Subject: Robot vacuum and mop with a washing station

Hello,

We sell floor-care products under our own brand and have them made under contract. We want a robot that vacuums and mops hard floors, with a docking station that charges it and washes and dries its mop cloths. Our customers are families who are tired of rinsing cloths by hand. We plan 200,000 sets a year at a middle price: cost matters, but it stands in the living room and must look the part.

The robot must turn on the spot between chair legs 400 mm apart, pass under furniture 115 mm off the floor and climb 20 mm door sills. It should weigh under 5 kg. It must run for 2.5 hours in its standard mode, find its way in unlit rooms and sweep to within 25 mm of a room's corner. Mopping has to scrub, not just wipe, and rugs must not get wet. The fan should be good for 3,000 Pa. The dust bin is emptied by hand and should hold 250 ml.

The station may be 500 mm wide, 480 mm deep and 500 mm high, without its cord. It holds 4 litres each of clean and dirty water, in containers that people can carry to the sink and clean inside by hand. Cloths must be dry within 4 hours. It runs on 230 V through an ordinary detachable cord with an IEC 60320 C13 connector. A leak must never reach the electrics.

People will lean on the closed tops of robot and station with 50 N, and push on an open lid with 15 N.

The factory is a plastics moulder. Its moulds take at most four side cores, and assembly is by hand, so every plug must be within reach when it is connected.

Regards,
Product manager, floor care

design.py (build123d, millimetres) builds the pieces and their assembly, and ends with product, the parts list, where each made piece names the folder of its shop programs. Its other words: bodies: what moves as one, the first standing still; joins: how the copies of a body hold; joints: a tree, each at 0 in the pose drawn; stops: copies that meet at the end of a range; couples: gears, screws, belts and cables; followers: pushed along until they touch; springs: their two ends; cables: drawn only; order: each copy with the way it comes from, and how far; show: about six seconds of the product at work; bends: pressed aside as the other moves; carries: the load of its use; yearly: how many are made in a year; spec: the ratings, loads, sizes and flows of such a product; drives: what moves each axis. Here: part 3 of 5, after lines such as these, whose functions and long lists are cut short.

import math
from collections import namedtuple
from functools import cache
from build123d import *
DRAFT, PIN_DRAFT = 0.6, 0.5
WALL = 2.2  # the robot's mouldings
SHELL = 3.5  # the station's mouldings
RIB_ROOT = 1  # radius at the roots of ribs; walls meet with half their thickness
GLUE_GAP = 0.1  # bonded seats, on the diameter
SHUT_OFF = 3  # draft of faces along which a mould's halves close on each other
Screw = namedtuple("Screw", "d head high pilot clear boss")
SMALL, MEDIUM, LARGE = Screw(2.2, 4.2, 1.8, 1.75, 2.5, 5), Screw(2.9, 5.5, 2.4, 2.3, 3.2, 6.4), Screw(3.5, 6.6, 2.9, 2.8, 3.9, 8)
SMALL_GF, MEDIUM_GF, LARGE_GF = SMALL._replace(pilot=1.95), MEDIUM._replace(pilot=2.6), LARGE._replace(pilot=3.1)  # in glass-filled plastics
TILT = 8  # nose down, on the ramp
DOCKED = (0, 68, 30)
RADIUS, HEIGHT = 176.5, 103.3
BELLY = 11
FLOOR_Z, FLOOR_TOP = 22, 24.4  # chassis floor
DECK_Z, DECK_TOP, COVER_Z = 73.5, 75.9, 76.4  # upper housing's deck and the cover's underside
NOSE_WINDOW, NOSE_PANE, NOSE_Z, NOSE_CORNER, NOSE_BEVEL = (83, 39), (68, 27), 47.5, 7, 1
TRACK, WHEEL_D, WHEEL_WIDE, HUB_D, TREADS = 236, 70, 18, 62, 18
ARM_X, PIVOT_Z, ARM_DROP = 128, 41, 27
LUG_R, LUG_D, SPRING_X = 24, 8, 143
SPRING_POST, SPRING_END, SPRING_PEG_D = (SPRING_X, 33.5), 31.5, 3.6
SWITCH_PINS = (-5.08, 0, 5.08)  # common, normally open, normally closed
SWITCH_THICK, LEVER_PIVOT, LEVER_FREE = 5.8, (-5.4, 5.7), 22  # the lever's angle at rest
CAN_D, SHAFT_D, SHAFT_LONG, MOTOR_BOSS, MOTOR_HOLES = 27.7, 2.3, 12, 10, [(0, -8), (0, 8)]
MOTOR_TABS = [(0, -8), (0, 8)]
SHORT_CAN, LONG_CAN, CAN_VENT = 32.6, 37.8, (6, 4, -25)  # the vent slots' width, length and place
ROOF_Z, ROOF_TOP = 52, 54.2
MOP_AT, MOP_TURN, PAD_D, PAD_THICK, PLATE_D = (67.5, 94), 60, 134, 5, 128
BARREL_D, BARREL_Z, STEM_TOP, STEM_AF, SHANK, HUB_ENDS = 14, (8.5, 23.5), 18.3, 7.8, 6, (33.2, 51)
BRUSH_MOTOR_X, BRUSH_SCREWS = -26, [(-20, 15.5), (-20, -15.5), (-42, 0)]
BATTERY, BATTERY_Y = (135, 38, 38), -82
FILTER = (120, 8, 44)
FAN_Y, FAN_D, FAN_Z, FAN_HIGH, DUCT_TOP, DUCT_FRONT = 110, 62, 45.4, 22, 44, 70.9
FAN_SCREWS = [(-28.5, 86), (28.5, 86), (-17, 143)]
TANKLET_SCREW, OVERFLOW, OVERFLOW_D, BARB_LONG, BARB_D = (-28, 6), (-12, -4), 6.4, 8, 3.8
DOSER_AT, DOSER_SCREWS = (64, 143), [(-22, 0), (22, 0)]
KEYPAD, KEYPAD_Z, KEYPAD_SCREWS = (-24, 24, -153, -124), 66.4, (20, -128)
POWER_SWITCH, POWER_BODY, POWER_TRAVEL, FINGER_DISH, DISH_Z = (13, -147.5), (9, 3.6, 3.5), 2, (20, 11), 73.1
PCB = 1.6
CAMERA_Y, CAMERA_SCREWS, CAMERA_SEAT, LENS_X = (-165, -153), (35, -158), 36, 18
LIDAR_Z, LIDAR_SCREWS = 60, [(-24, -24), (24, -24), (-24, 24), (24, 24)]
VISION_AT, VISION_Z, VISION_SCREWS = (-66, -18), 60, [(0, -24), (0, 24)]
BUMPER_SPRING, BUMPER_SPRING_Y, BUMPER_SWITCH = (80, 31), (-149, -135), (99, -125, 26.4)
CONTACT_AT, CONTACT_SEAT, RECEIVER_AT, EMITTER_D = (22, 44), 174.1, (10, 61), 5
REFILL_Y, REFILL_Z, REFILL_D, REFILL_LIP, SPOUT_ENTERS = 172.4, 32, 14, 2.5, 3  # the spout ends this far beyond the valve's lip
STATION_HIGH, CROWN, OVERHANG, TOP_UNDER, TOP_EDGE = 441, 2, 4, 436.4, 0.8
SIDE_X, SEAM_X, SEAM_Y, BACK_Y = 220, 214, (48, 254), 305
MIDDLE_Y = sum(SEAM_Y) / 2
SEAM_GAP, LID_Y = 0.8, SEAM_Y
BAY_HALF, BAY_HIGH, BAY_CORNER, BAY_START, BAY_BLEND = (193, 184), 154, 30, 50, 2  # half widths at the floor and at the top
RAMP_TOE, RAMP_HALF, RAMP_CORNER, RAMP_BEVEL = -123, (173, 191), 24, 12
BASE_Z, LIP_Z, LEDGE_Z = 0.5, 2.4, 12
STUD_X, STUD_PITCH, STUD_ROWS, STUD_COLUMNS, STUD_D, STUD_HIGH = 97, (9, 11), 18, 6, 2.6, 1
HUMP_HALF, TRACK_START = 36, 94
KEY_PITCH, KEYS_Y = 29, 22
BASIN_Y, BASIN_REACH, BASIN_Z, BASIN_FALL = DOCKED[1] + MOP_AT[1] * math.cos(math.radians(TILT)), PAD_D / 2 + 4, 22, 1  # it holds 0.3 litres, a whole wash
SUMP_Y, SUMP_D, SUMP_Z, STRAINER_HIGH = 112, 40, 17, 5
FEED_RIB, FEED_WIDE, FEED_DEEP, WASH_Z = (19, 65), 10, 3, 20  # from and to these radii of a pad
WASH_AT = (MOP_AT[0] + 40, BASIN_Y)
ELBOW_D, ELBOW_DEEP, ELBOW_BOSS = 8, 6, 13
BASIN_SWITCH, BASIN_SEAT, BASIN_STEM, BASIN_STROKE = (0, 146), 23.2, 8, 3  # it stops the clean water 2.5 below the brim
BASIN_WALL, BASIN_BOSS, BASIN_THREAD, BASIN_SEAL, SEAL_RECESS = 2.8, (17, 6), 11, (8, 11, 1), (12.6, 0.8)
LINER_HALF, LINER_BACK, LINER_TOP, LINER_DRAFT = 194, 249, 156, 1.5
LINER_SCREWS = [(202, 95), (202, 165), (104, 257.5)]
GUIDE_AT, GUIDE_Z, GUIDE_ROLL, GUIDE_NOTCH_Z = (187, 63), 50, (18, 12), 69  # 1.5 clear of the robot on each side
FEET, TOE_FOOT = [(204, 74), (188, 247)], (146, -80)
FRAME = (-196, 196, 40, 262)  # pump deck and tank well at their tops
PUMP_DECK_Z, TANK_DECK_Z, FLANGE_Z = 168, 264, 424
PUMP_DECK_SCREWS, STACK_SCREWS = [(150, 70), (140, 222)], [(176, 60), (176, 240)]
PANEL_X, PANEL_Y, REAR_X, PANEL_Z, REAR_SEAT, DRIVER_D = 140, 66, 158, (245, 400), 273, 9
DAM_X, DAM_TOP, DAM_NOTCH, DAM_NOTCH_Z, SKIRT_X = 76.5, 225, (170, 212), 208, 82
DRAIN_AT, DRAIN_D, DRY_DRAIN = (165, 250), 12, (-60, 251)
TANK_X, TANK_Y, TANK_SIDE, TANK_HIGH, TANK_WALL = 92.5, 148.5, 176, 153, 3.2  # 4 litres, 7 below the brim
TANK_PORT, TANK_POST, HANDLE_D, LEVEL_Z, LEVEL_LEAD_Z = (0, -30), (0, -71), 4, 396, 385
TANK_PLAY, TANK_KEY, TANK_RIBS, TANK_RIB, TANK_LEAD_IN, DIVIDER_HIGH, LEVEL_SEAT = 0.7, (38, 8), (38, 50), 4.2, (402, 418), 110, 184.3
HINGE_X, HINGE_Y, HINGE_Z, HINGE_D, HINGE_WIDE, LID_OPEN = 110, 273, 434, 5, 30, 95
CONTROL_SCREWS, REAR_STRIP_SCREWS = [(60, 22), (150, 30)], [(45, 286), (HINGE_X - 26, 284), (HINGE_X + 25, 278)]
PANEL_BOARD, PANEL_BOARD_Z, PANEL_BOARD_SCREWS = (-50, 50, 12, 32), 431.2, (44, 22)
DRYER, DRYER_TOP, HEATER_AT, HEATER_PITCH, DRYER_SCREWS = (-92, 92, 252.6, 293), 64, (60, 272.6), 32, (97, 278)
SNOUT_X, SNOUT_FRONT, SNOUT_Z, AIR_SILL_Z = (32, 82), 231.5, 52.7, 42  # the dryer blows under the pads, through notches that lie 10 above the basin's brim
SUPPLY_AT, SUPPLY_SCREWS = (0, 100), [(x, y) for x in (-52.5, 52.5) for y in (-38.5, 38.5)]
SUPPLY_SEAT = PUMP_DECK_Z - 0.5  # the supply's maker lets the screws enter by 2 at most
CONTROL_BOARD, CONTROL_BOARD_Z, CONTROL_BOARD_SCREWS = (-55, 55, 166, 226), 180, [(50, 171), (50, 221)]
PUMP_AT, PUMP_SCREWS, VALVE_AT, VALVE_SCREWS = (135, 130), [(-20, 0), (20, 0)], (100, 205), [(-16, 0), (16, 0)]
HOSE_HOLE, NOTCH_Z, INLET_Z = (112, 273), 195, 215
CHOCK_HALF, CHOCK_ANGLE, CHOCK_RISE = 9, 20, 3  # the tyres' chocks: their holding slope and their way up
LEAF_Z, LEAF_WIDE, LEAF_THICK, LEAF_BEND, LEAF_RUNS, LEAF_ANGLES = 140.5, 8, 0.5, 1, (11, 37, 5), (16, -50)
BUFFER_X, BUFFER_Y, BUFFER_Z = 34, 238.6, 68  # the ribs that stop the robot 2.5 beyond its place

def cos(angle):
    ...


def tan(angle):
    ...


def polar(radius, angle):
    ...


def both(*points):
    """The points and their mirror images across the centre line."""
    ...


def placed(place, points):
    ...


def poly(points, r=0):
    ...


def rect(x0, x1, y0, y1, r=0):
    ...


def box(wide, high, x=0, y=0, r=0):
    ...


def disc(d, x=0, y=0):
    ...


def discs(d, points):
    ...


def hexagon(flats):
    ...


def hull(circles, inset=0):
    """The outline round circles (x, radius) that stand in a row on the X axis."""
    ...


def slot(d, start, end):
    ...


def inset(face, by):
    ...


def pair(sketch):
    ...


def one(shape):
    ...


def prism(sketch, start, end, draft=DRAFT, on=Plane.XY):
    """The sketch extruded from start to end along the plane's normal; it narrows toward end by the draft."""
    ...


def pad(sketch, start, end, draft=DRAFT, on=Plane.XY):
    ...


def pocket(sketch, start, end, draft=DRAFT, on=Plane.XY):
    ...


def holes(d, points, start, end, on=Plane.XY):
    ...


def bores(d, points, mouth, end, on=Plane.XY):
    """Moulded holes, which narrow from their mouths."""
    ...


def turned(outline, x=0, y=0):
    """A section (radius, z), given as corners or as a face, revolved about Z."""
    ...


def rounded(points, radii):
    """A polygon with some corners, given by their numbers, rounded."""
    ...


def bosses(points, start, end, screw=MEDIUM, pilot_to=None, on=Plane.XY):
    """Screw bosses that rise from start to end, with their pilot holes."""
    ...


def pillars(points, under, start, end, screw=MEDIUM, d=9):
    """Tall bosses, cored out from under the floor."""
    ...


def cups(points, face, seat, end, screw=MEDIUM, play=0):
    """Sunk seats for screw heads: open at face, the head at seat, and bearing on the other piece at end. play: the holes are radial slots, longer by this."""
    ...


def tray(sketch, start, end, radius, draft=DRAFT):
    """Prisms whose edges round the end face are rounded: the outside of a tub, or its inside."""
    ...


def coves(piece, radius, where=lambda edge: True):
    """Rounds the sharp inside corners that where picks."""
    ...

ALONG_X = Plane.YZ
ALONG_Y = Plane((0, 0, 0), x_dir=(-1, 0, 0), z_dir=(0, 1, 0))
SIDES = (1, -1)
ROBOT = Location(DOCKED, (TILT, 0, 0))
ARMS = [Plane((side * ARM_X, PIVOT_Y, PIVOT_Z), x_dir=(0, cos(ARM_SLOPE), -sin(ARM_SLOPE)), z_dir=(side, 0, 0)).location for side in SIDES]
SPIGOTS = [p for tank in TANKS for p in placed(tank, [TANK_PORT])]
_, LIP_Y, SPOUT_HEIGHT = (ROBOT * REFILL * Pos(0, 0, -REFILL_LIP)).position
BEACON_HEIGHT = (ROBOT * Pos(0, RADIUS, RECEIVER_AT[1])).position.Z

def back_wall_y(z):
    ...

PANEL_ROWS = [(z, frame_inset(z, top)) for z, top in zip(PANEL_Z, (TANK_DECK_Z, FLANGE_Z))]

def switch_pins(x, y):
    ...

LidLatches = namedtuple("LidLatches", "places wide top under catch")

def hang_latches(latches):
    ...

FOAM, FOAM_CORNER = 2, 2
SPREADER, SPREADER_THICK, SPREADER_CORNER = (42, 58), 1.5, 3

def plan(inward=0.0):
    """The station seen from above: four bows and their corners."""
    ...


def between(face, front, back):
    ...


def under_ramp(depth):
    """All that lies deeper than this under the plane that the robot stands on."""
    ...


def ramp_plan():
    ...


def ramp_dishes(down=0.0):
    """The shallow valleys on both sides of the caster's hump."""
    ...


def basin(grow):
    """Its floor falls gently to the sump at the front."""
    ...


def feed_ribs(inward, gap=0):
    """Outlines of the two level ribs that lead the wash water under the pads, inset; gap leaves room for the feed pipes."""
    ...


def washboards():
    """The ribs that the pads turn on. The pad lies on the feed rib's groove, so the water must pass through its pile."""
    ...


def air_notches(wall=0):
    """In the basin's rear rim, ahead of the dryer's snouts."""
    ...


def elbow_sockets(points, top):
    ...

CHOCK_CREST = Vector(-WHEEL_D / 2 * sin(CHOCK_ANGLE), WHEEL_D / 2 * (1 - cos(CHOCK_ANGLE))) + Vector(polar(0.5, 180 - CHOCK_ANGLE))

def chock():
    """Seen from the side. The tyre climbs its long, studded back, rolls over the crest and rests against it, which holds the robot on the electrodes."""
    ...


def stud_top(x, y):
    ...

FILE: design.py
def make_station_base():
    """One moulding from the ramp's toe to the back: no seam lies below the water line."""
    ledge = between(plan(SHELL + 0.3), BAY_START, 400)
    groove = (ROBOT * Pos(0, MOP_AT[1])).position.Z - FEED_DEEP
    across = Plane(ROBOT * ALONG_X.location)
    # The room under it, between ribs
    with BuildPart() as room:
        add(one(prism(inset(ramp_plan(), SHELL), BASE_Z, 70, RAMP_BEVEL)).intersect(under_ramp(STUD_HIGH + SHELL)))
        pad(between(plan(2 * SHELL), BAY_START + SHELL, 400), BASE_Z, LEDGE_Z - SHELL)
        for side in SIDES:
            pad(Pos(0, -SHELL) * chock(), side * (TRACK / 2 - CHOCK_HALF + SHELL), side * (TRACK / 2 + CHOCK_HALF - SHELL), 0, across)
        add([basin(BASIN_WALL), *ramp_dishes(SHELL), *air_notches(BASIN_WALL)], mode=Mode.SUBTRACT)
        pocket([*pair(box(2.8, 500, 160, 60)), *[box(500, 2.8, 0, y) for y in (-55, -15, 25, DOCKED[1])],
                *[rect(x - 1.4, x + 1.4, -130, DOCKED[1]) for x in (-TRACK / 2, -20, 20, TRACK / 2)]], 60, BASE_Z - 1)
        pocket([*[box(320, 2.6, 0, y) for y in (135, 180)], *pair([rect(x - 1.3, x + 1.3, DOCKED[1], 300) for x in (34, 135)])], 60, LEDGE_Z + 2)
    with BuildPart() as base:
        add(one(prism(ramp_plan(), BASE_Z, 70, RAMP_BEVEL)).intersect(under_ramp(STUD_HIGH)))
        pad(plan(-0.5).cut(rect(-RAMP_HALF[1] + 6, RAMP_HALF[1] - 6, -10, 40)), BASE_Z, LIP_Z, 0)
        pad(ledge, LIP_Z, LEDGE_Z)
        coves(base, SHELL / 2, lambda edge: abs(edge.center().Z - LEDGE_Z) < 0.1)
        add(room.part, mode=Mode.SUBTRACT)
        add(ramp_dishes(), mode=Mode.SUBTRACT)
        # The caster's hump
        ramp = Plane(ROBOT)
        pad(rect(-HUMP_HALF + 1, HUMP_HALF - 1, (RAMP_TOE - DOCKED[1]) / cos(TILT) + 4, -40, 6), -STUD_HIGH - 0.2, 0, 60, ramp)
        pad(pair(box(WHEEL_WIDE + 14, 16, TRACK / 2, 0, 3)), -STUD_HIGH - 0.2, 0.15, 45, ramp)  # where the tyres stand
        add(one(prism(chock(), -RAMP_HALF[1], RAMP_HALF[1], 0, across)).intersect(one(prism(pair(box(2 * CHOCK_HALF + 1, 200, TRACK / 2)), BASIN_Z - 3, 40, 2))))
        # Wash basin with its ribs, sump and ports
        add(basin(0), mode=Mode.SUBTRACT)
        add(air_notches(), mode=Mode.SUBTRACT)
        add(washboards())
        pocket(feed_ribs(2.6), groove + 2 * FEED_DEEP, groove)
        pocket(feed_ribs(2.8, ELBOW_BOSS / 2 + 3), BASIN_Z - SHELL, groove - SHELL)
        pad(discs(ELBOW_BOSS, both(WASH_AT)), BASIN_Z, WASH_Z - ELBOW_DEEP)
        pocket(discs(ELBOW_D - 0.2, both(WASH_AT)), WASH_Z, groove - 2.5, 1)
        holes(4.2, both(WASH_AT), WASH_Z, groove)
        elbow_sockets(both(WASH_AT), WASH_Z)
        pad(disc(SUMP_D + 6, 0, SUMP_Y), BASIN_Z - 0.3, SUMP_Z - 3)
        pocket(disc(SUMP_D, 0, SUMP_Y), BASIN_Z + 3, SUMP_Z)
        pad(disc(ELBOW_BOSS, 0, SUMP_Y), SUMP_Z - 1, SUMP_Z - ELBOW_DEEP)
        elbow_sockets([(0, SUMP_Y)], SUMP_Z)
        pad(disc(BASIN_BOSS[0], *BASIN_SWITCH), BASIN_SEAT, BASIN_SEAT - BASIN_BOSS[1])
        holes(BASIN_STEM + 0.4, [BASIN_SWITCH], BASIN_SEAT - BASIN_BOSS[1], BASIN_SEAT)
        holes(SEAL_RECESS[0], [BASIN_SWITCH], BASIN_SEAT - SEAL_RECESS[1], BASIN_SEAT)
        # Posts of the guide rollers, bosses, seats of the feet, the way up for the hoses and the way out for leaks
        pillars(both(GUIDE_AT), BASE_Z, LIP_Z + 4, GUIDE_Z, MEDIUM, 12)
        pad(discs(7, both(GUIDE_AT)), GUIDE_Z, GUIDE_Z + GUIDE_ROLL[1] + 0.4, 0.5)
        bores(MEDIUM.pilot + 0.1, both(GUIDE_AT), GUIDE_Z + GUIDE_ROLL[1] + 0.4, GUIDE_Z - 3 * MEDIUM.d)
        bosses(both(*LINER_SCREWS, DRYER_SCREWS), LEDGE_Z - SHELL, BASE_Z + 1, LARGE, LEDGE_Z)
        pad(discs(14, both(*FEET)), LEDGE_Z - SHELL, 3)
        pocket(discs(8.6, both(*FEET)), LEDGE_Z, 5.6)
        add(one(prism(discs(12, both(TOE_FOOT)), 3, 12, 0)).intersect(under_ramp(STUD_HIGH + 1)))
        pocket(pair([box(16, 20, *HOSE_HOLE, 5), disc(DRAIN_D + 2, DRAIN_AT[0], DRAIN_AT[1] + 8)]), LEDGE_Z, LEDGE_Z - SHELL)
        # The studded tracks
        studs = [(STUD_X + STUD_PITCH[0] * (column + row % 2 / 2), -STUD_PITCH[1] * row) for row in range(1, STUD_ROWS) for column in range(STUD_COLUMNS + 1 - row % 2)]
        off_edge = lambda x, y: abs(abs(x - TRACK / 2) - CHOCK_HALF) > STUD_D / 2 + 0.5 or y < chock().bounding_box().min.X - STUD_D
        studs = [(x, y) for x, y in studs if off_edge(x, y) and (abs(x - TRACK / 2) > CHOCK_HALF or y < CHOCK_CREST.X - 6)]
        add([solid for p in both(*studs) for solid in prism(Pos(*p) * hexagon(STUD_D), stud_top(*p) - STUD_HIGH - 0.2, stud_top(*p), 15, ramp)])
    return base.part


def liner_slide():
    """Holes in the bay's back wall for the spout, the beacon and the electrodes' screws"""
    with BuildPart() as steel:
        pad([disc(8, 0, SPOUT_HEIGHT), disc(9, 0, BEACON_HEIGHT), *discs(3.4, both((CONTACT_AT[0], LEAF_Z)))], 243, 262, 0, ALONG_Y)
        pad(rect(-32, 32, 78, LEAF_Z + 8), 260, 300, 0, ALONG_Y)
    return steel.part


def liner_plan(grow):
    return rounded([(-LINER_HALF - grow, 0), (LINER_HALF + grow, 0), (LINER_HALF + grow, LINER_BACK + grow), (-LINER_HALF - grow, LINER_BACK + grow)], {2: 60 + grow, 3: 60 + grow})


def behind_mouth():
    """The liner's front edge leans back, behind the front panel's return."""
    return one(prism(rect(-300, 300, BAY_START - (GUIDE_NOTCH_Z - LEDGE_Z + 1) * tan(SHUT_OFF), 400), LEDGE_Z - 1, 200, SHUT_OFF))

def guide_notches():
    """Room for the guide rollers."""
    return prism(pair(rect(180, 210, 40, GUIDE_AT[1] + 13.5)), LEDGE_Z - 1, GUIDE_NOTCH_Z, SHUT_OFF)


def air_windows():
    """The dryer's snouts pass them."""
    return prism(pair(rect(29, 85, LINER_BACK - 8, DRYER[2] + 8)), LEDGE_Z - 1, DRYER_TOP - 3, SHUT_OFF)


@cache
def liner_blank():
    with BuildPart() as liner:
        add(tray(liner_plan(SHELL), LEDGE_Z, LINER_TOP + SHELL, SHELL, LINER_DRAFT))
        add(behind_mouth(), mode=Mode.INTERSECT)
        pad([box(19, 12, x - math.copysign(4, x), y, 2) if y < LINER_BACK else box(12, 19, x, y - 4, 2) for x, y in both(*LINER_SCREWS)], LEDGE_Z, LEDGE_Z + SHELL)
        add(tray(liner_plan(0), LEDGE_Z, LINER_TOP, SHELL / 2, LINER_DRAFT), mode=Mode.SUBTRACT)
        add(guide_notches() + air_windows(), mode=Mode.SUBTRACT)
        holes(LARGE.clear, both(*LINER_SCREWS), LEDGE_Z, LEDGE_Z + SHELL)
        pad(pair([box(2.6, 3.5, CONTACT_AT[0] + side * (LEAF_WIDE / 2 + 1.1), back_wall_y(LINER_TOP) + 0.5) for side in SIDES]), LINER_TOP, LEAF_Z - 5)  # keep the electrodes upright
        pad(pair(rect(BUFFER_X - 1.8, BUFFER_X + 1.8, BUFFER_Y, LINER_BACK - 0.4)), LINER_TOP, BUFFER_Z, PIN_DRAFT)
        top = LINER_TOP + SHELL
        add(grid((-165, -75, -25, 25, 75, 165), (82, 115, 160, 190), top, PUMP_DECK_Z - 0.3, Plane.XY))
        bosses(both(*PUMP_DECK_SCREWS), top, PUMP_DECK_Z, LARGE, LINER_TOP + 1.6)
    return liner.part


def make_bay_liner():
    with BuildPart() as liner:
        add(liner_blank())
        add(liner_slide(), mode=Mode.SUBTRACT)
    return liner.part


def frame_room(floor, top):
    add(tray(inset(rect(*FRAME, 14), SHELL), top, floor + SHELL, SHELL / 2), mode=Mode.SUBTRACT)


def driver_holes(z):
    """In the rear wall, in line with the front panel's screws."""
    return prism(discs(DRIVER_D, both((PANEL_X, z))), FRAME[3] - 5, 290, 0, ALONG_Y)


def frame_slides(z):
    """Side cores of a frame: holes for the front and side panels' screws, for the driver and for the level sensor's lead, and steel round the rear bosses."""
    top = TANK_DECK_Z + 5 if z < TANK_DECK_Z else FLANGE_Z
    front = [*prism(discs(LARGE.clear, both((PANEL_X, z))), FRAME[2] + 5, 30, 0, ALONG_Y), *prism(box(2 * PANEL_X + 12, 12, 0, z), 32, -30, 0, ALONG_Y)]
    rear = [*prism(pair(rect(REAR_X - 7, REAR_X + 7, z - 7, top)), FRAME[3] - 1.5, 340, 0, ALONG_Y), *prism(box(2 * REAR_X, 14, 0, z), 280, 340, 0, ALONG_Y),
            *driver_holes(z)]
    rows = [(MIDDLE_Y + side * PANEL_Y, z) for side in SIDES]
    lead_hole = {1: [], -1: [(TANK_Y, LEVEL_LEAD_Z)] if z > TANK_DECK_Z else []}
    sides = [[*prism(discs(LARGE.clear, rows + lead_hole[side]), side * (FRAME[1] - 5), side * 226, 0, ALONG_X), *prism(box(2 * PANEL_Y + 12, 12, MIDDLE_Y, z), side * 224, side * 260, 0, ALONG_X)] for side in SIDES]
    return [one(parts[0].fuse(*parts[1:])) for parts in (front, rear, *sides)]


def frame_fixings(z):
    front, _, left, right = frame_slides(z)
    add([front, left, right, *driver_holes(z)], mode=Mode.SUBTRACT)
    bosses(both((REAR_X, z)), FRAME[3] - 1.5, REAR_SEAT, LARGE_GF, on=ALONG_Y)


@cache
def pump_deck_blank():
    """Carries supply, control board, pumps and valve"""
    floor = PUMP_DECK_Z + SHELL
    units = [p for side in SIDES for p in placed(Pos(side * PUMP_AT[0], PUMP_AT[1]), PUMP_SCREWS)] + placed(Pos(*VALVE_AT), VALVE_SCREWS)
    with BuildPart() as deck:
        add(tray(rect(*FRAME, 14), TANK_DECK_Z, PUMP_DECK_Z, SHELL + 1))
        frame_room(PUMP_DECK_Z, TANK_DECK_Z)
        pillars(both(*STACK_SCREWS), PUMP_DECK_Z, floor, TANK_DECK_Z - 6, LARGE_GF, 14)
        # Dams part the wet bays from the electrics. A leak runs out of the drains, down behind the liner; if they clog, over the rear notches, which lie lower than the dams'
        pad(pair(rect(DAM_X - 1.5, DAM_X + 1.5, FRAME[2] + 2, FRAME[3] - 2)), floor, DAM_TOP)
        coves(deck, RIB_ROOT, lambda edge: floor - 0.1 < edge.center().Z < DAM_TOP - 1 and abs(edge.center().X) < DAM_X + 2)
        pocket(pair(rect(DAM_X - 3, DAM_X + 3, *DAM_NOTCH)), DAM_TOP, DAM_NOTCH_Z)
        pocket([*discs(DRAIN_D, both(DRAIN_AT)), disc(8, *DRY_DRAIN)], floor + RIB_ROOT, PUMP_DECK_Z)
        bosses(both(*CONTROL_BOARD_SCREWS), floor, CONTROL_BOARD_Z, MEDIUM_GF, PUMP_DECK_Z + 1.6)
        bosses(units, PUMP_DECK_Z, PUMP_DECK_Z - 6, MEDIUM_GF, floor)
        holes(LARGE.clear, both(*PUMP_DECK_SCREWS), PUMP_DECK_Z, floor)
        pad(discs(8, placed(Pos(*SUPPLY_AT), SUPPLY_SCREWS)), PUMP_DECK_Z, SUPPLY_SEAT, 0)
        holes(3.5, placed(Pos(*SUPPLY_AT), SUPPLY_SCREWS), SUPPLY_SEAT, floor)
    return deck.part


def deck_notches():
    """For hoses and leads."""
    flare = 2 * (TANK_DECK_Z - NOTCH_Z) * tan(SHUT_OFF)
    notches = both((0, FRAME[3] - 2, 49), (HOSE_HOLE[0] - 1, FRAME[3] - 2, 33), (0, FRAME[2] + 2, 11))
    return prism([box(wide + flare, 7 + flare, x, y) for x, y, wide in notches], TANK_DECK_Z, NOTCH_Z, SHUT_OFF)


def make_pump_deck():
    with BuildPart() as deck:
        add(pump_deck_blank())
        add(deck_notches(), mode=Mode.SUBTRACT)
        frame_fixings(PANEL_Z[0])
    return deck.part


def tank_guides():
    """Ribs round the left tank, which follow its draft and open like a funnel at the top."""
    floor, (across, along), half = TANK_DECK_Z + SHELL, TANK_RIBS, TANK_RIB / 2
    foot = TANK_SIDE - 2 * TANK_HIGH * tan(DRAFT) + 2 * TANK_PLAY
    columns, rows = [TANK_X + side * across for side in SIDES], [TANK_Y + side * along for side in SIDES]
    ends = [(FRAME[2] + 1.8, TANK_Y - foot / 2), (TANK_Y + foot / 2, FRAME[3] - 1.8)]
    tall = [rect(x - half, x + half, *end) for x in columns for end in ends] + [rect(TANK_X + foot / 2, FRAME[1] - 1.8, y - half, y + half) for y in rows]
    short = [rect(0, TANK_X - foot / 2, y - 1.6, y + 1.6) for y in rows]
    funnel = lambda z: prism(box(TANK_SIDE + 40, TANK_SIDE + 40, TANK_X, TANK_Y), z + 17, z - 1, 50)
    return [*one(prism(tall, floor, TANK_LEAD_IN[1], PIN_DRAFT)).cut(*funnel(TANK_LEAD_IN[0])).solids(),
            *one(prism(short, floor, floor + DIVIDER_HIGH - 0.5, PIN_DRAFT)).cut(*funnel(floor + DIVIDER_HIGH - 4)).solids()]


@cache
def tank_well_blank():
    """Guides the tanks onto their spigots, and carries the top"""
    floor, top = TANK_DECK_Z + SHELL, FLANGE_Z + SHELL
    with BuildPart() as well:
        pad(plan(SHELL + 0.6), top, FLANGE_Z)
        pad(rect(*FRAME, 14), FLANGE_Z, TANK_DECK_Z)
        coves(well, SHELL / 2)
        frame_room(TANK_DECK_Z, FLANGE_Z)
        pocket(inset(rect(*FRAME, 14), SHELL - 0.04), top, FLANGE_Z)
        pad(rect(-2.2, 2.2, FRAME[2] + 2, FRAME[3] - 2), floor, floor + DIVIDER_HIGH, PIN_DRAFT)
        add([rib for left in tank_guides() for rib in (left, left.mirror(Plane.YZ))])
        pad([rect(1.8 - FRAME[1], -LEVEL_SEAT, y - TANK_RIB / 2, y + TANK_RIB / 2) for y in (TANK_Y - 6, TANK_Y + 6)], floor, LEVEL_Z + 5, PIN_DRAFT)  # carry the dirty tank's sensor
        coves(well, RIB_ROOT, lambda edge: edge.center().Z < FLANGE_Z - 1 and (edge.bounding_box().size.Z > 90 or edge.center().Z < floor + SHELL / 2))  # divider and guides
        pad(pair(rect(SKIRT_X - 1.4, SKIRT_X + 1.4, FRAME[2] + 5, FRAME[3] - 5)), TANK_DECK_Z, DAM_TOP - 3)  # splash skirts overlap the dams
        coves(well, RIB_ROOT, lambda edge: abs(edge.center().Z - TANK_DECK_Z) < 0.1 and edge.length > 90)
        pad([rect(-188, 188, y - 1.1, y + 1.1) for y in (80, 112, 180, 222)], TANK_DECK_Z, TANK_DECK_Z - 7)  # ribs carry the full tanks
        pad(pair([rect(x - 1.1, x + 1.1, 48, 254) for x in (30, 95, 150)]), TANK_DECK_Z, TANK_DECK_Z - 6)
        pad(pair([rect(FRAME[1] - 3, 208, y - 1.9, y + 1.9) for y in (62, 112, 190, 240)]), FLANGE_Z, TANK_DECK_Z + 30, PIN_DRAFT)
        coves(well, RIB_ROOT, lambda edge: abs(edge.center().X) > FRAME[1] - 1.2 and edge.bounding_box().size.Z > 90)
        cups(both(*STACK_SCREWS), floor, TANK_DECK_Z - 3, TANK_DECK_Z - 6, LARGE)
        pocket(discs(8, both(DRAIN_AT)), floor, TANK_DECK_Z)  # spills drip straight into the wet bays' drains
        add([turned([(0, floor), (5, floor), (4.95, floor + 7), (3.4, floor + 9), (0, floor + 9)], *p) for p in SPIGOTS])
        pad(discs(ELBOW_BOSS, SPIGOTS), TANK_DECK_Z, TANK_DECK_Z - ELBOW_DEEP)
        bores(4, SPIGOTS, floor + 9, TANK_DECK_Z)
        elbow_sockets(SPIGOTS, TANK_DECK_Z)
        pad([box(2.4, 80, 0, TANK_Y + side * 57) for side in SIDES], floor + DIVIDER_HIGH - 1, TOP_UNDER - 5.4, PIN_DRAFT)  # the divider's upper parts bear the lid's middle; the tanks' latches pass between them
        # Saddles of the lid's pegs
        cheeks = [rect(HINGE_X + side * (HINGE_WIDE / 2 + 0.4), HINGE_X + side * (HINGE_WIDE / 2 + 4), HINGE_Y - 6, HINGE_Y + 6) for side in SIDES]
        pad(pair(cheeks), top, HINGE_Z)
        for side in SIDES:
            holes(HINGE_D + 0.3, [(HINGE_Y, HINGE_Z)], side * (HINGE_X - HINGE_WIDE / 2 - 5), side * (HINGE_X + HINGE_WIDE / 2 + 5), ALONG_X)
        pocket(rect(-53, 53, 11, 35, 3), top, FLANGE_Z)
        holes(LARGE.clear, both(*CONTROL_SCREWS, *REAR_STRIP_SCREWS), FLANGE_Z, top)
    return well.part


def gooseneck_room():
    """Openings in the tank well's flange, and notches in its rear wall."""
    top, half = FLANGE_Z + SHELL, HINGE_WIDE / 2
    notch = prism(rect(HINGE_X - half - 2, HINGE_X + half + 2, 250, FRAME[3] + 2.5), top, HINGE_Z - 27, SHUT_OFF)[0]
    opening = prism(rect(HINGE_X - half - 0.4, HINGE_X + half + 0.4, FRAME[3], HINGE_Y + 5), top, FLANGE_Z)[0]
    left = one(notch.fuse(opening))
    return [left, left.mirror(Plane.YZ)]


def make_tank_well():
    with BuildPart() as well:
        add(tank_well_blank())
        add(gooseneck_room(), mode=Mode.SUBTRACT)
        frame_fixings(PANEL_Z[1])
    return well.part


# ---- Station: panels and top
PANEL_FOOT, PANEL_TOP, SOLE = LIP_Z + 0.2, TOP_UNDER - 0.1, 3


def skin(front, back):
    return one(prism(plan() - plan(SHELL), 0, STATION_HIGH, 0)).intersect(one(prism(rect(-300, 300, front, back), 0, STATION_HIGH, 0)))


def bay_outline(grow):
    low, high = BAY_HALF
    return rounded([(-low - grow, -20), (low + grow, -20), (high + grow, BAY_HIGH + grow), (-high - grow, BAY_HIGH + grow)], {2: BAY_CORNER + grow, 3: BAY_CORNER + grow})


def within_skin(solids):
    return one(one(solids).intersect(one(prism(plan(SHELL / 2), 0, STATION_HIGH, 0))))


def grid(columns, rows, start, end, on):
    """Crossed ribs."""
    ribs = prism([rect(x - 1, x + 1, rows[0], rows[-1]) for x in columns] + [rect(columns[0] - 8, columns[-1] + 8, y - 1, y + 1) for y in rows], start, end, on=on)
    return ribs[0].fuse(*ribs[1:])


def make_front_panel():
    seam = SEAM_Y[0] - SEAM_GAP / 2
    with BuildPart() as panel:
        add(skin(-10, seam))
        add(one(prism(bay_outline(SHELL), 0, BAY_START - 0.4, on=ALONG_Y)).intersect(one(prism(between(plan(SHELL / 2), -10, BAY_START), 0, STATION_HIGH, 0))))  # the opening's return
        add(within_skin(prism(rect(-300, 300, 0, PANEL_FOOT + SOLE), 0, seam, on=ALONG_Y)))  # closes the legs' feet
        pocket(bay_outline(0.3), -1, BAY_START, on=ALONG_Y)
        outside = plan().outer_wire()
        rim = [edge for edge in panel.edges() if edge.geom_type != GeomType.CIRCLE and 1 < edge.center().Z < BAY_HIGH + 1 and outside.distance_to((*tuple(edge @ 0.5)[:2], 0)) < 0.01]
        fillet(rim, BAY_BLEND)
        # Ribs and bosses
        add(within_skin(grid(range(-125, 126, 50), range(180, 406, 45), 0, 24, ALONG_Y)))
        for z, drawn_in in PANEL_ROWS:
            add(within_skin(prism(discs(LARGE.boss + 0.4, both((PANEL_X, z))), 15, FRAME[2] + drawn_in, on=ALONG_Y)))
            bores(LARGE.pilot + 0.1, both((PANEL_X, z)), FRAME[2] + 1, 17.6, ALONG_Y)
        add(prism(rect(-300, 300, PANEL_FOOT, PANEL_TOP), BAY_START, -5, 0.5, ALONG_Y), mode=Mode.INTERSECT)
    return panel.part


def make_side_panel():
    """Serves both sides."""
    with BuildPart() as panel:
        add(skin(SEAM_Y[0], SEAM_Y[1]).solids().sort_by(Axis.X)[-1])
        for z, drawn_in in PANEL_ROWS:
            rows = [(MIDDLE_Y + side * PANEL_Y, z) for side in SIDES]
            add(within_skin(prism(discs(LARGE.boss + 0.4, rows), SIDE_X, FRAME[1] - drawn_in, on=ALONG_X)))
            bores(LARGE.pilot + 0.1, rows, FRAME[1] - 1, 214.2, ALONG_X)
        add(within_skin(grid(range(101, 202, 50), range(30, 391, 60), SIDE_X, SIDE_X - 11, ALONG_X)))
        add(prism(rect(SEAM_Y[0] + SEAM_GAP / 4, SEAM_Y[1] - SEAM_GAP / 4, PANEL_FOOT, PANEL_TOP), FRAME[1] - 1, SIDE_X + 1, 0.5, ALONG_X), mode=Mode.INTERSECT)
    return panel.part


INLET_HOLE, INLET_SEAT = (27.5, 20), BACK_Y - SHELL + 3  # IEC 60320 C14, for a panel of 3


def make_rear_panel():
    """With the mains inlet and the vents of dryer and electrics"""
    with BuildPart() as panel:
        add(skin(SEAM_Y[1] + SEAM_GAP / 2, 400))
        add(within_skin(grid(range(-100, 101, 50), range(260, 411, 50), BACK_Y, BACK_Y - 19, ALONG_Y)))
        add(within_skin(prism([box(200, 2, 0, z) for z in (150, 180)], BACK_Y, BACK_Y - 19, on=ALONG_Y)))
        for z in PANEL_Z:
            add(within_skin(prism(discs(LARGE.head + 5.4, both((REAR_X, z))), 290, REAR_SEAT, on=ALONG_Y)))
            pocket(discs(LARGE.head + 1.2, both((REAR_X, z))), 290, REAR_SEAT + 3, on=ALONG_Y)
            holes(LARGE.clear, both((REAR_X, z)), 290, REAR_SEAT, ALONG_Y)
        vents = [slot(3, (-x, 108), (-x, 138)) for x in range(32, 96, 7)] + [slot(3, (x, 196), (x, 232)) for k in range(6) for x in (-34 - 7 * k, 34 + 7 * k)]
        pocket(vents, BACK_Y, BACK_Y - 16, on=ALONG_Y)
        pocket(box(*INLET_HOLE, 0, INLET_Z, 1.5), BACK_Y + 1, BACK_Y - 6, on=ALONG_Y)
        pocket(box(34, 28, 0, INLET_Z, 3), BACK_Y + 1, INLET_SEAT, 0, ALONG_Y)
        add(prism(rect(-300, 300, PANEL_FOOT, PANEL_TOP), SEAM_Y[1], BACK_Y + 5, 0.5, ALONG_Y), mode=Mode.INTERSECT)
    return panel.part


def crown(down=0.0):
    """All under the top's slightly arched face."""
    half, top = SIDE_X + 10, STATION_HIGH - down
    drop = CROWN * (half / SIDE_X) ** 2
    section = Face(Wire([Edge.make_three_point_arc((-half, top - drop), (0, top), (half, top - drop)),
                         *Wire.make_polygon([(half, top - drop), (half, 380), (-half, 380), (-half, top - drop)], close=False).edges()]))
    return one(prism(section, -20, 330, 0, ALONG_Y))


@cache
def whole_top():
    """The three top plates share one outline and one rounded edge."""
    plate = one(one(prism(plan(-OVERHANG), TOP_UNDER, STATION_HIGH + 1, 1.5)).intersect(crown())).solid()
    return plate.fillet(TOP_EDGE, plate.faces().sort_by(Axis.Z)[-1].edges())


def top_plate(front, back):
    add(one(prism(rect(-300, 300, front, back), TOP_UNDER, STATION_HIGH + 1, 1.5)).intersect(whole_top()))
    add(one(prism(between(plan(SHELL + 1), front + 3, back - 3), TOP_UNDER - 1, STATION_HIGH, 4)).intersect(crown(2.5 + 0.3)), mode=Mode.SUBTRACT)


def top_bosses(points, end, screw):
    add(one(prism(discs(screw.boss, points), STATION_HIGH, end)).intersect(crown(1.5)))
    bores(screw.pilot, points, end, TOP_UNDER + 1.9)


def make_control_strip():
    keys = [(KEY_PITCH * k, KEYS_Y) for k in (-1, 0, 1)]
    with BuildPart() as strip:
        top_plate(-20, LID_Y[0] - SEAM_GAP / 2)
        pocket(discs(11, keys), STATION_HIGH + 0.1, STATION_HIGH - 0.5, 60)
        top_bosses(both(*CONTROL_SCREWS), FLANGE_Z + SHELL, LARGE)
        top_bosses(both(PANEL_BOARD_SCREWS), PANEL_BOARD_Z + PCB, SMALL)
    return strip.part


def gooseneck():
    """The lid's hinge arm, seen along the hinge: it swings round the rear strip's edge."""
    edge = HINGE_Y - LID_Y[1] + SEAM_GAP / 2
    at = lambda r, angle: Vector(HINGE_Y, HINGE_Z) + Vector(polar(r, angle))
    inner, outer, half = edge - 0.4, edge + 4.5, HINGE_D / 2 + 0.1
    start, end = [(HINGE_Y - r, TOP_UNDER + 2.4) for r in (edge + 0.3, outer)], [math.degrees(math.asin((half + 0.3) / r)) for r in (inner, outer)]
    edges = [Edge.make_three_point_arc(at(inner, 180), at(inner, 225), at(inner, 270 - end[0])), Edge.make_three_point_arc(at(outer, 180), at(outer, 225), at(outer, 270 + end[1] - 3)),
             *Wire.make_polygon([at(inner, 180), start[0], (start[1][0] - 0.1, start[1][1]), at(outer, 180)], close=False).edges(),
             *Wire.make_polygon([at(inner, 270 - end[0]), at(half, 180), at(half, 0), at(outer, 270 + end[1] - 3)], close=False).edges()]
    return Face(Wire(edges))


def gooseneck_flanks(x):
    """The room between an arm's sides, which lean: the mould's halves close on each other in their planes."""
    top = TOP_UNDER + 3
    return one(prism(box(HINGE_WIDE - 0.1 + 2 * (top - HINGE_Z) * tan(SHUT_OFF), 100, x, HINGE_Y), top, HINGE_Z - 30, SHUT_OFF))


def make_station_lid():
    with BuildPart() as lid:
        top_plate(LID_Y[0] + SEAM_GAP / 2, LID_Y[1] - SEAM_GAP / 2)
        # Ribs, goosenecks and pegs
        ribs = prism([rect(-188, 188, y - 0.8, y + 0.8) for y in (70, 149, 228)], STATION_HIGH, TOP_UNDER - 5) + prism([rect(x - 0.8, x + 0.8, 70, 228) for x in (-187, -62, 0, 62, 187)], STATION_HIGH, TOP_UNDER - 5)
        ribs += prism(pair([rect(x - 0.8, x + 0.8, 228, LID_Y[1] - 3) for x in (HINGE_X - 12, HINGE_X, HINGE_X + 12)]), STATION_HIGH, TOP_UNDER - 4.6)
        add(one(ribs[0].fuse(*ribs[1:])).intersect(crown(1.5)))
        for side in SIDES:
            x = side * HINGE_X
            add(one(prism(gooseneck(), x - HINGE_WIDE, x + HINGE_WIDE, 0, ALONG_X)).intersect(gooseneck_flanks(x)))
            pad(disc(HINGE_D, HINGE_Y, HINGE_Z), x - HINGE_WIDE / 2 - 4, x + HINGE_WIDE / 2 + 4, 0, ALONG_X)
    return lid.part


def make_rear_strip():
    with BuildPart() as strip:
        top_plate(LID_Y[1] + SEAM_GAP, 400)
        # Upper saddles of the pegs, clearance for the goosenecks and bosses
        cheeks = [rect(HINGE_X + side * (HINGE_WIDE / 2 + 0.4), HINGE_X + side * (HINGE_WIDE / 2 + 4), HINGE_Y - 6, HINGE_Y + 6) for side in SIDES]
        add(one(prism(pair(cheeks), STATION_HIGH, HINGE_Z)).intersect(crown(1.5)))
        for side in SIDES:
            holes(HINGE_D + 0.3, [(HINGE_Y, HINGE_Z)], side * (HINGE_X - HINGE_WIDE / 2 - 5), side * (HINGE_X + HINGE_WIDE / 2 + 5), ALONG_X)
        pocket(pair(box(HINGE_WIDE + 1, 3, HINGE_X, LID_Y[1])), TOP_UNDER - 1, STATION_HIGH)
        pocket(pair(box(HINGE_WIDE + 1.2, 19, HINGE_X, LID_Y[1])), TOP_UNDER - 1, TOP_UNDER + 2)  # the lid's stop
        top_bosses(both(*REAR_STRIP_SCREWS), FLANGE_Z + SHELL, LARGE)
    return strip.part


# ---- Station: tanks, dryer and fittings
TANK_CATCH, TANK_EAR_Z, TANK_SEAL = TANK_HIGH - 16, TANK_HIGH - 8, (2, 1.4)  # the seal's thickness, free and squeezed
TANK_EAR, EAR_FLOOR = TANK_SIDE / 2 + 4, TANK_SIDE / 2 - 1.6  # the handle's holes are blind
TANK_CORNER, TANK_SEAL_EDGES = 18, (-0.3, TANK_WALL + 0.6)
FLOAT_D, FLOAT_HIGH, FLOAT_POST = 20, 12, 32


def tank_plan(inward=0.0):
    return box(TANK_SIDE - 2 * inward, TANK_SIDE - 2 * inward, r=TANK_CORNER - inward)


def tank_slides():
    return [one(prism(disc(HANDLE_D + 0.4, 0, TANK_EAR_Z), side * EAR_FLOOR, side * 120, 0, ALONG_X)) for side in SIDES]


def float_post(outside, start, end):
    pad(disc(6.4, *TANK_POST), start, end, PIN_DRAFT)
    bores(MEDIUM.pilot, [TANK_POST], end, end + math.copysign(10.5, start - end))
    bores(3.2, [TANK_POST], outside, end + math.copysign(12.5, start - end))


@cache
def tank_blank():
    half = TANK_SIDE / 2
    with BuildPart() as tank:
        add(tray(tank_plan(), TANK_HIGH, 0, 1.5 * TANK_WALL))
        pad([box(24, 2.6, 0, side * half) for side in SIDES], TANK_HIGH, TANK_CATCH)
        pad(pair(rect(half - 2, TANK_EAR, -4.6, 4.6, 1)), TANK_HIGH, TANK_EAR_Z - 5)
        pad(rect(TANK_KEY[0] - TANK_RIB / 2, TANK_KEY[0] + TANK_RIB / 2, -half - TANK_KEY[1], 8 - half), TANK_HIGH, 0, PIN_DRAFT)  # turned wrongly, this fin stands on a guide or the divider
        add(tray(tank_plan(TANK_WALL), TANK_HIGH, TANK_WALL, TANK_WALL / 2), mode=Mode.SUBTRACT)
        pad(disc(21, *TANK_PORT), TANK_WALL, 14)
        coves(tank, 1, lambda edge: edge.length > TANK_HIGH / 3)  # fin and port
        holes(16, [TANK_PORT], 0, 14)
        holes(19, [TANK_PORT], 0, 1.4)
        float_post(0, TANK_WALL, TANK_WALL + FLOAT_POST)
    return tank.part


def make_water_tank():
    with BuildPart() as tank:
        add(tank_blank())
        add(tank_slides(), mode=Mode.SUBTRACT)
    return tank.part


TANK_LID_Z = TANK_HIGH + TANK_SEAL[1]
TANK_LATCHES = LidLatches([Rot(0, 0, turn) * Pos(0, TANK_SIDE / 2 + 1.4) for turn in (0, 180)], 20, TANK_LID_Z + TANK_WALL, TANK_LID_Z, TANK_CATCH - 0.05)


def make_tank_lid():
    under = TANK_LID_Z
    with BuildPart() as lid:
        pad([tank_plan(-0.6), box(26, TANK_SIDE + 6.6)], under, under + TANK_WALL, 0)
        pad(tank_plan(TANK_WALL + 0.8), under, TANK_HIGH - 3)
        pocket(tank_plan(TANK_WALL + 2.6), TANK_HIGH - 3, under)
        hang_latches(TANK_LATCHES)
        float_post(under + TANK_WALL, under, under - FLOAT_POST)
        holes(2, [(40, -60)], under, under + TANK_WALL)  # vent
    return lid.part


def make_tank_seal():
    with BuildPart() as seal:
        pad(tank_plan(TANK_SEAL_EDGES[0]) - tank_plan(TANK_SEAL_EDGES[1]), 0, TANK_SEAL[0], 0)
    return seal.part


HANDLE_HALF, HANDLE_REACH, HANDLE_BEND, HANDLE_HOOK = TANK_EAR + 5.2, 72, 5, 10.4
HANDLE_REST = math.degrees(math.asin((TANK_HIGH + TANK_SEAL[1] + TANK_WALL + HANDLE_D / 2 - TANK_EAR_Z) / HANDLE_REACH))  # it lies on the lid


def bent(corners, radius, section):
    path = FilletPolyline(*corners, radius=radius, mode=Mode.PRIVATE).wire()
    return Solid.sweep(Plane(path @ 0, z_dir=path % 0).location * section, path)


def handle_path():
    x, y = HANDLE_HALF, -HANDLE_REACH
    return [(x - HANDLE_HOOK, 0, 0), (x, 0, 0), (x, y, 0), (-x, y, 0), (-x, 0, 0), (HANDLE_HOOK - x, 0, 0)]


def make_tank_handle():
    wire = bent(handle_path(), HANDLE_BEND, disc(HANDLE_D))
    with BuildPart() as handle:
        add(wire)
    return handle.part


RISER, RISER_RUNS, RISER_BEND = (8, 0.5), (137, 34), 16


def make_inlet_riser():
    tube = bent([(0, 0, 0), (0, 0, RISER_RUNS[0]), (0, RISER_RUNS[1], RISER_RUNS[0])], RISER_BEND, disc(RISER[0]) - disc(RISER[0] - 2 * RISER[1]))
    with BuildPart() as riser:
        add(tube)
    return riser.part


def ramp_back():
    """The room that the snouts leave for the ramp's back and the basin's rim."""
    section = poly([(SNOUT_FRONT - 5, LEDGE_Z), (LINER_BACK - 4.2, LEDGE_Z), (SNOUT_FRONT + 3.3, SNOUT_Z), (SNOUT_FRONT - 5, SNOUT_Z)])
    return one(prism(section, *DRYER[:2], 0, ALONG_X))


def under_snouts():
    """The part of that room which lies under them; it widens downward."""
    grow = (SNOUT_Z - LEDGE_Z) * (tan(SHUT_OFF) - tan(DRAFT))
    plan = rect(SNOUT_X[0] - grow, SNOUT_X[1] + grow, SNOUT_FRONT - grow, DRYER[2])
    return [one(room.intersect(ramp_back())) for room in prism(pair(plan), LEDGE_Z, SNOUT_Z, SHUT_OFF)]


def make_dryer_duct():
    """Its two snouts reach through the liner, follow the ramp's back and lap the basin's rim."""
    corners = placed(Pos(*HEATER_AT), [(side * HEATER_PITCH / 2, side * HEATER_PITCH / 2) for side in SIDES])
    with BuildPart() as duct:
        pad(rect(*DRYER, 3), LEDGE_Z, DRYER_TOP)
        pad([slot(10, (x, y), (0.9 * x, y)) for x, y in both(DRYER_SCREWS)], LEDGE_Z, LEDGE_Z + SHELL)
        pad(pair(rect(*SNOUT_X, SNOUT_FRONT, DRYER[2] + 2)), LEDGE_Z, SNOUT_Z + 2.4)
        coves(duct, 1.2, lambda edge: abs(edge.center().Y - DRYER[2]) < 1)
        pocket(inset(rect(*DRYER, 3), 2.4), LEDGE_Z, DRYER_TOP - 2.4)
        add(tray(pair(rect(SNOUT_X[0] + 2.4, SNOUT_X[1] - 2.4, SNOUT_FRONT - 2, DRYER[2] + 5)), LEDGE_Z, SNOUT_Z, 1.2), mode=Mode.SUBTRACT)
        add(ramp_back(), mode=Mode.SUBTRACT)
        bosses(corners, DRYER_TOP - 2.4, DRYER_TOP - 10, MEDIUM_GF, DRYER_TOP)
        holes(32, [HEATER_AT], DRYER_TOP - 2.4, DRYER_TOP)
        holes(LARGE.clear, both(DRYER_SCREWS), LEDGE_Z, LEDGE_Z + SHELL)
    return duct.part


def make_strainer():
    r, under = SUMP_D / 2 - 0.6, STRAINER_HIGH - 1.4  # the play takes the gate's scar
    with BuildPart() as basket:
        add(turned([(0, under), (r - 2.1, under), (r - 1.6, 0), (r, 0), (r - 0.2, STRAINER_HIGH), (0, STRAINER_HIGH)]))
        slots = [(2.8 * k, math.sqrt((r - 2.8) ** 2 - (2.8 * k) ** 2)) for k in range(-5, 6)]
        pocket([rect(x - 0.6, x + 0.6, *ends) for x, reach in slots for ends in ((-reach, -1.6), (1.6, reach))], under, STRAINER_HIGH, 0)
        pad(box(24, 1.6), STRAINER_HIGH, STRAINER_HIGH + 3, 0)
    return basket.part


def make_guide_roller():
    d, high = GUIDE_ROLL
    with BuildPart() as roller:
        for end, web in ((0, 0.4 * high), (high, 0.6 * high)):
            add(turned(rounded([(0, high / 2), (d / 2, high / 2), (d / 2 - 0.1, end), (0, end)], {2: 1})))
            add(turned([(5.4, end), (d / 2 - 1.9, end), (d / 2 - 2, web), (5.5, web)]), mode=Mode.SUBTRACT)
            bores(7.35, [(0, 0)], end, high / 2)
    return roller.part


def make_refill_spout():
    """A nozzle that the valve's funnel finds, and that seals in its lip at any depth; the hose is bonded into its stem."""
    reach = back_wall_y(SPOUT_HEIGHT) - LIP_Y + SPOUT_ENTERS
    stem = 4 - GLUE_GAP / 2
    with BuildPart() as spout:
        add(turned([(3, -12), (stem - 0.1, -12), (stem, 0), (6.5, 0), (6.3, 2), (3.1, 2.4), (2.9, reach - 1.2), (1.9, reach), (1.3, reach), (1.5, -1), (2.9, -2)]))
    return spout.part


def leaf_section():
    """The electrode seen from the side: along x from its foot, rising in y."""
    at, heading, sides = Vector(0, LEAF_THICK / 2), 0, ([], [])
    offset = lambda point, angle, side: point + Vector(polar(side * LEAF_THICK / 2, angle + 90))
    start = at
    for run, turn in zip(LEAF_RUNS, (*LEAF_ANGLES, 0)):
        end = at + Vector(polar(run, heading))
        for edges, side in zip(sides, SIDES):
            edges.append(Edge.make_line(offset(at, heading, side), offset(end, heading, side)))
        at = end
        if turn:
            r = math.copysign(LEAF_BEND + LEAF_THICK / 2, turn)
            centre = end + Vector(polar(r, heading + 90))
            on = lambda angle: centre + Vector(polar(r, angle - 90))
            for edges, side in zip(sides, SIDES):
                edges.append(Edge.make_three_point_arc(*(offset(on(a), a, side) for a in (heading, heading + turn / 2, heading + turn))))
            heading += turn
            at = on(heading)
    ends = [Edge.make_line(offset(p, a, 1), offset(p, a, -1)) for p, a in ((start, 0), (at, heading))]
    return Face(Wire(sides[0] + sides[1] + ends))


LEAF_HOLE = 5  # from the foot's end


def make_electrode():
    with BuildPart() as leaf:
        pad(leaf_section(), -LEAF_WIDE / 2, LEAF_WIDE / 2, 0, Plane.XZ)
        holes(MEDIUM.clear, [(LEAF_HOLE, 0)], 0, LEAF_THICK)
    return leaf.part


# ---- Springs and the muffler
Coil = namedtuple("Coil", "wire outer coils free fitted ends")
SPRING_PEG = (ARMS[0] * Pos(0, LUG_R, SPRING_X - ARM_X)).position
SPRING_START = SPRING_PEG.Y + SPRING_PEG_D / 2  # the wheel spring is drawn between peg and post; its hooks reach on round both
WHEEL_COIL = Coil(0.8, 6, 56, 54.5, round(SPRING_END - SPRING_START, 1), "hooks")  # soft enough for the robot's weight to keep the arm on its stop
BUMPER_COIL = Coil(0.45, 6, 9, 20, BUMPER_SPRING_Y[1] - BUMPER_SPRING_Y[0], "closed")
MOP_COIL = Coil(0.6, 11.4, 3, 19, round(HUB_ENDS[0] - BARREL_Z[1], 1), "closed")
MUFFLER, MUFFLER_HOLE = (30, 22, 10), (20, 12)  # a soft lining round the fan's outlet


def ring(inside, outside, high, start=0):
    with BuildPart() as part:
        pad(disc(outside) - disc(inside) if inside else disc(outside), start, start + high, 0)
    return part.part


def coil(sizes):
    return ring(sizes.outer - 2 * sizes.wire, sizes.outer, sizes.fitted)


def make_wheel_spring():
    return coil(WHEEL_COIL)


def make_bumper_spring():
    return coil(BUMPER_COIL)


def make_mop_spring():
    return coil(MOP_COIL)


def make_muffler():
    with BuildPart() as block:
        pad(box(*MUFFLER[:2], r=FOAM_CORNER) - box(*MUFFLER_HOLE, r=FOAM_CORNER), 0, MUFFLER[2], 0)
    return block.part


# ---- Bought parts
@cache
def make_screw(size, long):
    r, top = size.d / 2, size.head / 2
    tip = [(0.2 * r, -long), (r, 1.6 * r - long)] if size.pilot else [(r - 0.3, -long), (r, 0.3 - long)]
    with BuildPart() as screw:
        add(turned([(0, -long), *tip, (r, 0), (top, 0), (top, 0.55 * size.high), (0.65 * top, size.high), (0, size.high)]))
        pocket([box(top, 0.25 * r), box(0.25 * r, top)], size.high, 0.4 * size.high, 0)
    return screw.part


M25, M3 = Screw(2.5, 5, 2.1, 0, 2.8, 0), Screw(3, 5.6, 2.4, 0, 3.4, 0)


def make_lock_nut():
    with BuildPart() as nut:
        pad(hexagon(5.5), 0, 2.4, 0)
        pad(disc(5.2), 2.4, 4, 0)
        holes(M3.d, [(0, 0)], 0, 4)
    return nut.part


def make_motor(long, encoder=False):
    with BuildPart() as can:
        add(turned(rounded([(0, 2), (MOTOR_BOSS / 2, 2), (MOTOR_BOSS / 2, 0), (CAN_D / 2, 0), (CAN_D / 2, -long), (4, -long), (4, -long - 1.6), (0, -long - 1.6)], {3: 1, 4: 0.6})))
        pad([box(2.8, 0.6, *p) for p in MOTOR_TABS], -long, -long - 4.4, 0)
        if encoder:
            pad(disc(24), -long - 1.6, -long - 2.8, 0)
        for side in SIDES:
            pocket(box(*CAN_VENT[:2], 0, CAN_VENT[2]), side * CAN_D / 2, side * (CAN_D / 2 - 2), 0, ALONG_Y)
        holes(SHAFT_D + 0.06, [(0, 0)], 2, -long - 3)
        holes(2.5, MOTOR_HOLES, 0, -3.6)
    return can.part


def make_motor_shaft(long, out=SHAFT_LONG, encoder=False):
    with BuildPart() as shaft:
        pad(disc(SHAFT_D), -long - (6 if encoder else 1.6), out, 0)
        if encoder:
            pad(disc(13), -long - 3.6, -long - 6, 0)  # magnet wheel
    return shaft.part

def make_brush_drive():
    with BuildPart() as unit:
        pad(Pos(BRUSH_MOTOR_X, 0) * hull([(0, 13), (-BRUSH_MOTOR_X, 11)]), FLOOR_TOP, FLOOR_TOP + 12, 0)
        pad([slot(7, p, (BRUSH_MOTOR_X, 0)) for p in BRUSH_SCREWS], FLOOR_TOP, FLOOR_TOP + 2, 0)
        pad(disc(24.4, BRUSH_MOTOR_X, 0), FLOOR_TOP + 12, FLOOR_TOP + 28, 0)
        holes(8.1, [(0, 0)], FLOOR_TOP, FLOOR_TOP + 10)
        holes(MEDIUM.clear, BRUSH_SCREWS, FLOOR_TOP, FLOOR_TOP + 2)
    return unit.part


def make_brush_shaft():
    with BuildPart() as shaft:
        pad(disc(8), 16, FLOOR_TOP + 9.9, 0)
        pad(box(5, 5, r=0.4), 8.5, 16, 0)
        pad(box(5.4, 5.4, r=0.6), 11, 9.8, 8)  # barb
    return shaft.part


def make_lidar_base():
    with BuildPart() as base:
        pad(disc(58), LIDAR_Z, LIDAR_Z + 14.6, 0)
        pad([slot(7, p, (0, 0)) for p in LIDAR_SCREWS], LIDAR_Z, LIDAR_Z + 2, 0)
        holes(MEDIUM.clear, LIDAR_SCREWS, LIDAR_Z, LIDAR_Z + 2)
        holes(12.1, [(0, 0)], LIDAR_Z + 3, LIDAR_Z + 15)
    return base.part


def make_lidar_head():
    with BuildPart() as head:
        pad(disc(12), LIDAR_Z + 3.1, LIDAR_Z + 15.2, 0)
        pad(disc(54), LIDAR_Z + 15.2, LIDAR_Z + 18, 0)
        pad(box(30, 40, r=5), LIDAR_Z + 18, HEIGHT - 9, 0)
        holes(10, both((7, 86)), -21, -17, ALONG_Y)  # emitter and receiver
    return head.part


FAN_OUTLET = Location((0, FAN_Y, 0), (0, 0, 50))


def make_fan_housing():
    top, ear = FAN_Z + FAN_HIGH, DUCT_TOP + 8
    with BuildPart() as housing:
        pad([disc(FAN_D, 0, FAN_Y), FAN_OUTLET * rect(0, 38, -12, 12)], FAN_Z, top, 0)
        pad([slot(7, p, (0, FAN_Y)) for p in FAN_SCREWS], ear, ear + 2, 0)
        pocket([disc(FAN_D - 4, 0, FAN_Y), FAN_OUTLET * rect(0, 40, -10, 10)], FAN_Z + 1.6, FAN_Z + 13, 0)
        holes(28, [(0, FAN_Y)], FAN_Z, FAN_Z + 2)
        holes(4.06, [(0, FAN_Y)], FAN_Z, top - 2)
        holes(MEDIUM.clear, FAN_SCREWS, ear, ear + 2)
    return housing.part


def make_impeller():
    with BuildPart() as impeller:
        pad(disc(52), FAN_Z + 11, FAN_Z + 12.4, 0)
        pad([Rot(0, 0, 40 * k) * Pos(14, 0) * Rot(0, 0, 55) * rect(0, 14.5, -0.5, 0.5) for k in range(9)], FAN_Z + 11, FAN_Z + 2.6, 0)
        pad(disc(4), FAN_Z + 8, FAN_Z + FAN_HIGH - 2.1, 0)
    return impeller.part


def make_camera():
    with BuildPart() as camera:
        pad(box(58, 32, 0, NOSE_Z, 3), *CAMERA_Y, 0, ALONG_Y)
        pad(box(74, 32, 0, NOSE_Z, 3), CAMERA_Y[0], CAMERA_Y[0] + 1.5, 0, ALONG_Y)
        pad([slot(7, (x, y), (0, y)) for x, y in both(CAMERA_SCREWS)], CAMERA_SEAT, CAMERA_SEAT + 2, 0)
        holes(MEDIUM.clear, both(CAMERA_SCREWS), CAMERA_SEAT, CAMERA_SEAT + 2)
    return camera.part


def make_camera_lens():
    with BuildPart() as lens:
        add(turned([(0, 0), (8.5, 0), (8, 2.4), (6.4, 2.4), (5.2, 1), (3, 1), (2, 1.7), (0, 1.9)]))
    return lens.part


def make_vision_module():
    with BuildPart() as module:
        pad(box(*SPREADER, r=2), 0, PCB, 0)
        pad([box(34, 36, r=1), *discs(6, VISION_SCREWS)], PCB, 4, 0)
        holes(MEDIUM.clear, VISION_SCREWS, 0, 4)
    return module.part


def make_battery():
    with BuildPart() as pack:
        pad(box(BATTERY[1], BATTERY[2], 0, BATTERY[2] / 2, 9), -BATTERY[0] / 2, BATTERY[0] / 2, 0, ALONG_X)
    return pack.part


def make_battery_socket():
    """The pack plugs into it from below, and so is changed through the bottom cover alone."""
    with BuildPart() as socket:
        pad(disc(16 - GLUE_GAP), ROOF_Z + 0.4, ROOF_TOP, 0)
        pad(disc(19), ROOF_TOP, ROOF_TOP + 3, 0)
        pad([box(0.8, 6, x) for x in range(-4, 5, 2)], ROOF_Z + 0.4, BELLY + WALL + BATTERY[2], 0)  # the blades, as far as the pack
    return socket.part


def make_filter():
    long, thick, high = FILTER
    with BuildPart() as panel:
        pad(box(long - 0.4, thick), 0, high, 0)
        pocket([box(1.6, high - 8, 4 * k, high / 2) for k in range(-13, 14)], thick / 2, 0, 0, ALONG_Y)  # pleats
    return panel.part


def make_cliff_sensor():
    with BuildPart() as sensor:
        pad([box(12, 8), box(16, 8) - box(14, 10)], 16, FLOOR_TOP, 0)
        pad(box(12, 8), 13.4, 31, 0)
        pad(box(19, 8), FLOOR_TOP, FLOOR_TOP + 1.6, 0)
        pad(pair(poly([(7.9, 19.5), (8.6, FLOOR_Z - 0.5), (8.6, FLOOR_Z - 0.05), (7.9, FLOOR_Z - 0.05)])), -3, 3, 0, ALONG_Y)
        holes(3.4, both((3, 0)), 13.4, 15)
    return sensor.part


def make_wall_sensor():
    with BuildPart() as sensor:
        pad(rect(-4.5, 4.5, -20, -6, 1), -8, 8, 0)
        pad(slot(7, (0, 0), (0, -8)), -1, 1, 0)
        holes(MEDIUM.clear, [(0, 0)], -1, 1)
    return sensor.part


def make_switch():
    """Subminiature microswitch, 12.8 x 6.5 x 5.8, with its two holes 6.5 apart."""
    with BuildPart() as switch:
        pad(rect(-6.4, 6.4, -1.5, 5, 0.4), 0, SWITCH_THICK, 0)
        pad([box(0.5, 3.6, x, -3.2) for x in SWITCH_PINS], 2.3, 3.5, 0)
        for start in (0, SWITCH_THICK - 1):
            pad(box(1.8, 2, LEVER_PIVOT[0], LEVER_PIVOT[1] - 0.1), start, start + 1, 0)
        holes(0.9, [LEVER_PIVOT], 0, SWITCH_THICK)
        holes(2, switch_pins(0, 0), 0, SWITCH_THICK)
    return switch.part


def make_switch_lever():
    with BuildPart() as lever:
        pad(disc(0.8), 0.1, SWITCH_THICK - 0.1, 0)
        pad(rect(0, 12.6, 0, 0.3), 1.1, SWITCH_THICK - 1.1, 0)
    return lever.part


def make_power_switch():
    with BuildPart() as switch:
        pad(box(*POWER_BODY[:2]), 0, POWER_BODY[2], 0)
        pocket(box(POWER_TRAVEL + 4, 2.5), 1, POWER_BODY[2] - 0.4, 0)
        pocket(box(POWER_TRAVEL + 2.6, 2.1), 1, POWER_BODY[2], 0)
    return switch.part


def make_power_knob():
    with BuildPart() as knob:
        pad(box(4, 2.4), 1.05, POWER_BODY[2] - 0.45, 0)
        pad(box(2, 2, r=0.3), 2, COVER_Z - 0.3 - KEYPAD_Z - PCB, 0)
    return knob.part


def make_stepped(*steps):
    """A round part from (diameter, start, end) steps."""
    with BuildPart() as part:
        for d, start, end in steps:
            pad(disc(d), start, end, 0)
    return part.part


def footed(body, screws, barbs, barb_d):
    """A pump or valve on a foot with two holes, its hose barbs on top."""
    pad(slot(8, *screws), 0, 2, 0)
    pad(box(*body[:2], r=3), 0, body[2], 0)
    pad(discs(barb_d, barbs), body[2], body[2] + BARB_LONG, 0)
    holes(MEDIUM.clear, screws, 0, 2)


def make_dosing_pump():
    with BuildPart() as pump:
        footed(DOSER_BODY, DOSER_SCREWS, DOSER_BARBS, BARB_D)
        pad(disc(BARB_D, *DOSER_INLET), -DOSER_BODY[0] / 2, -DOSER_BODY[0] / 2 - BARB_LONG, 0, ALONG_X)
    return pump.part
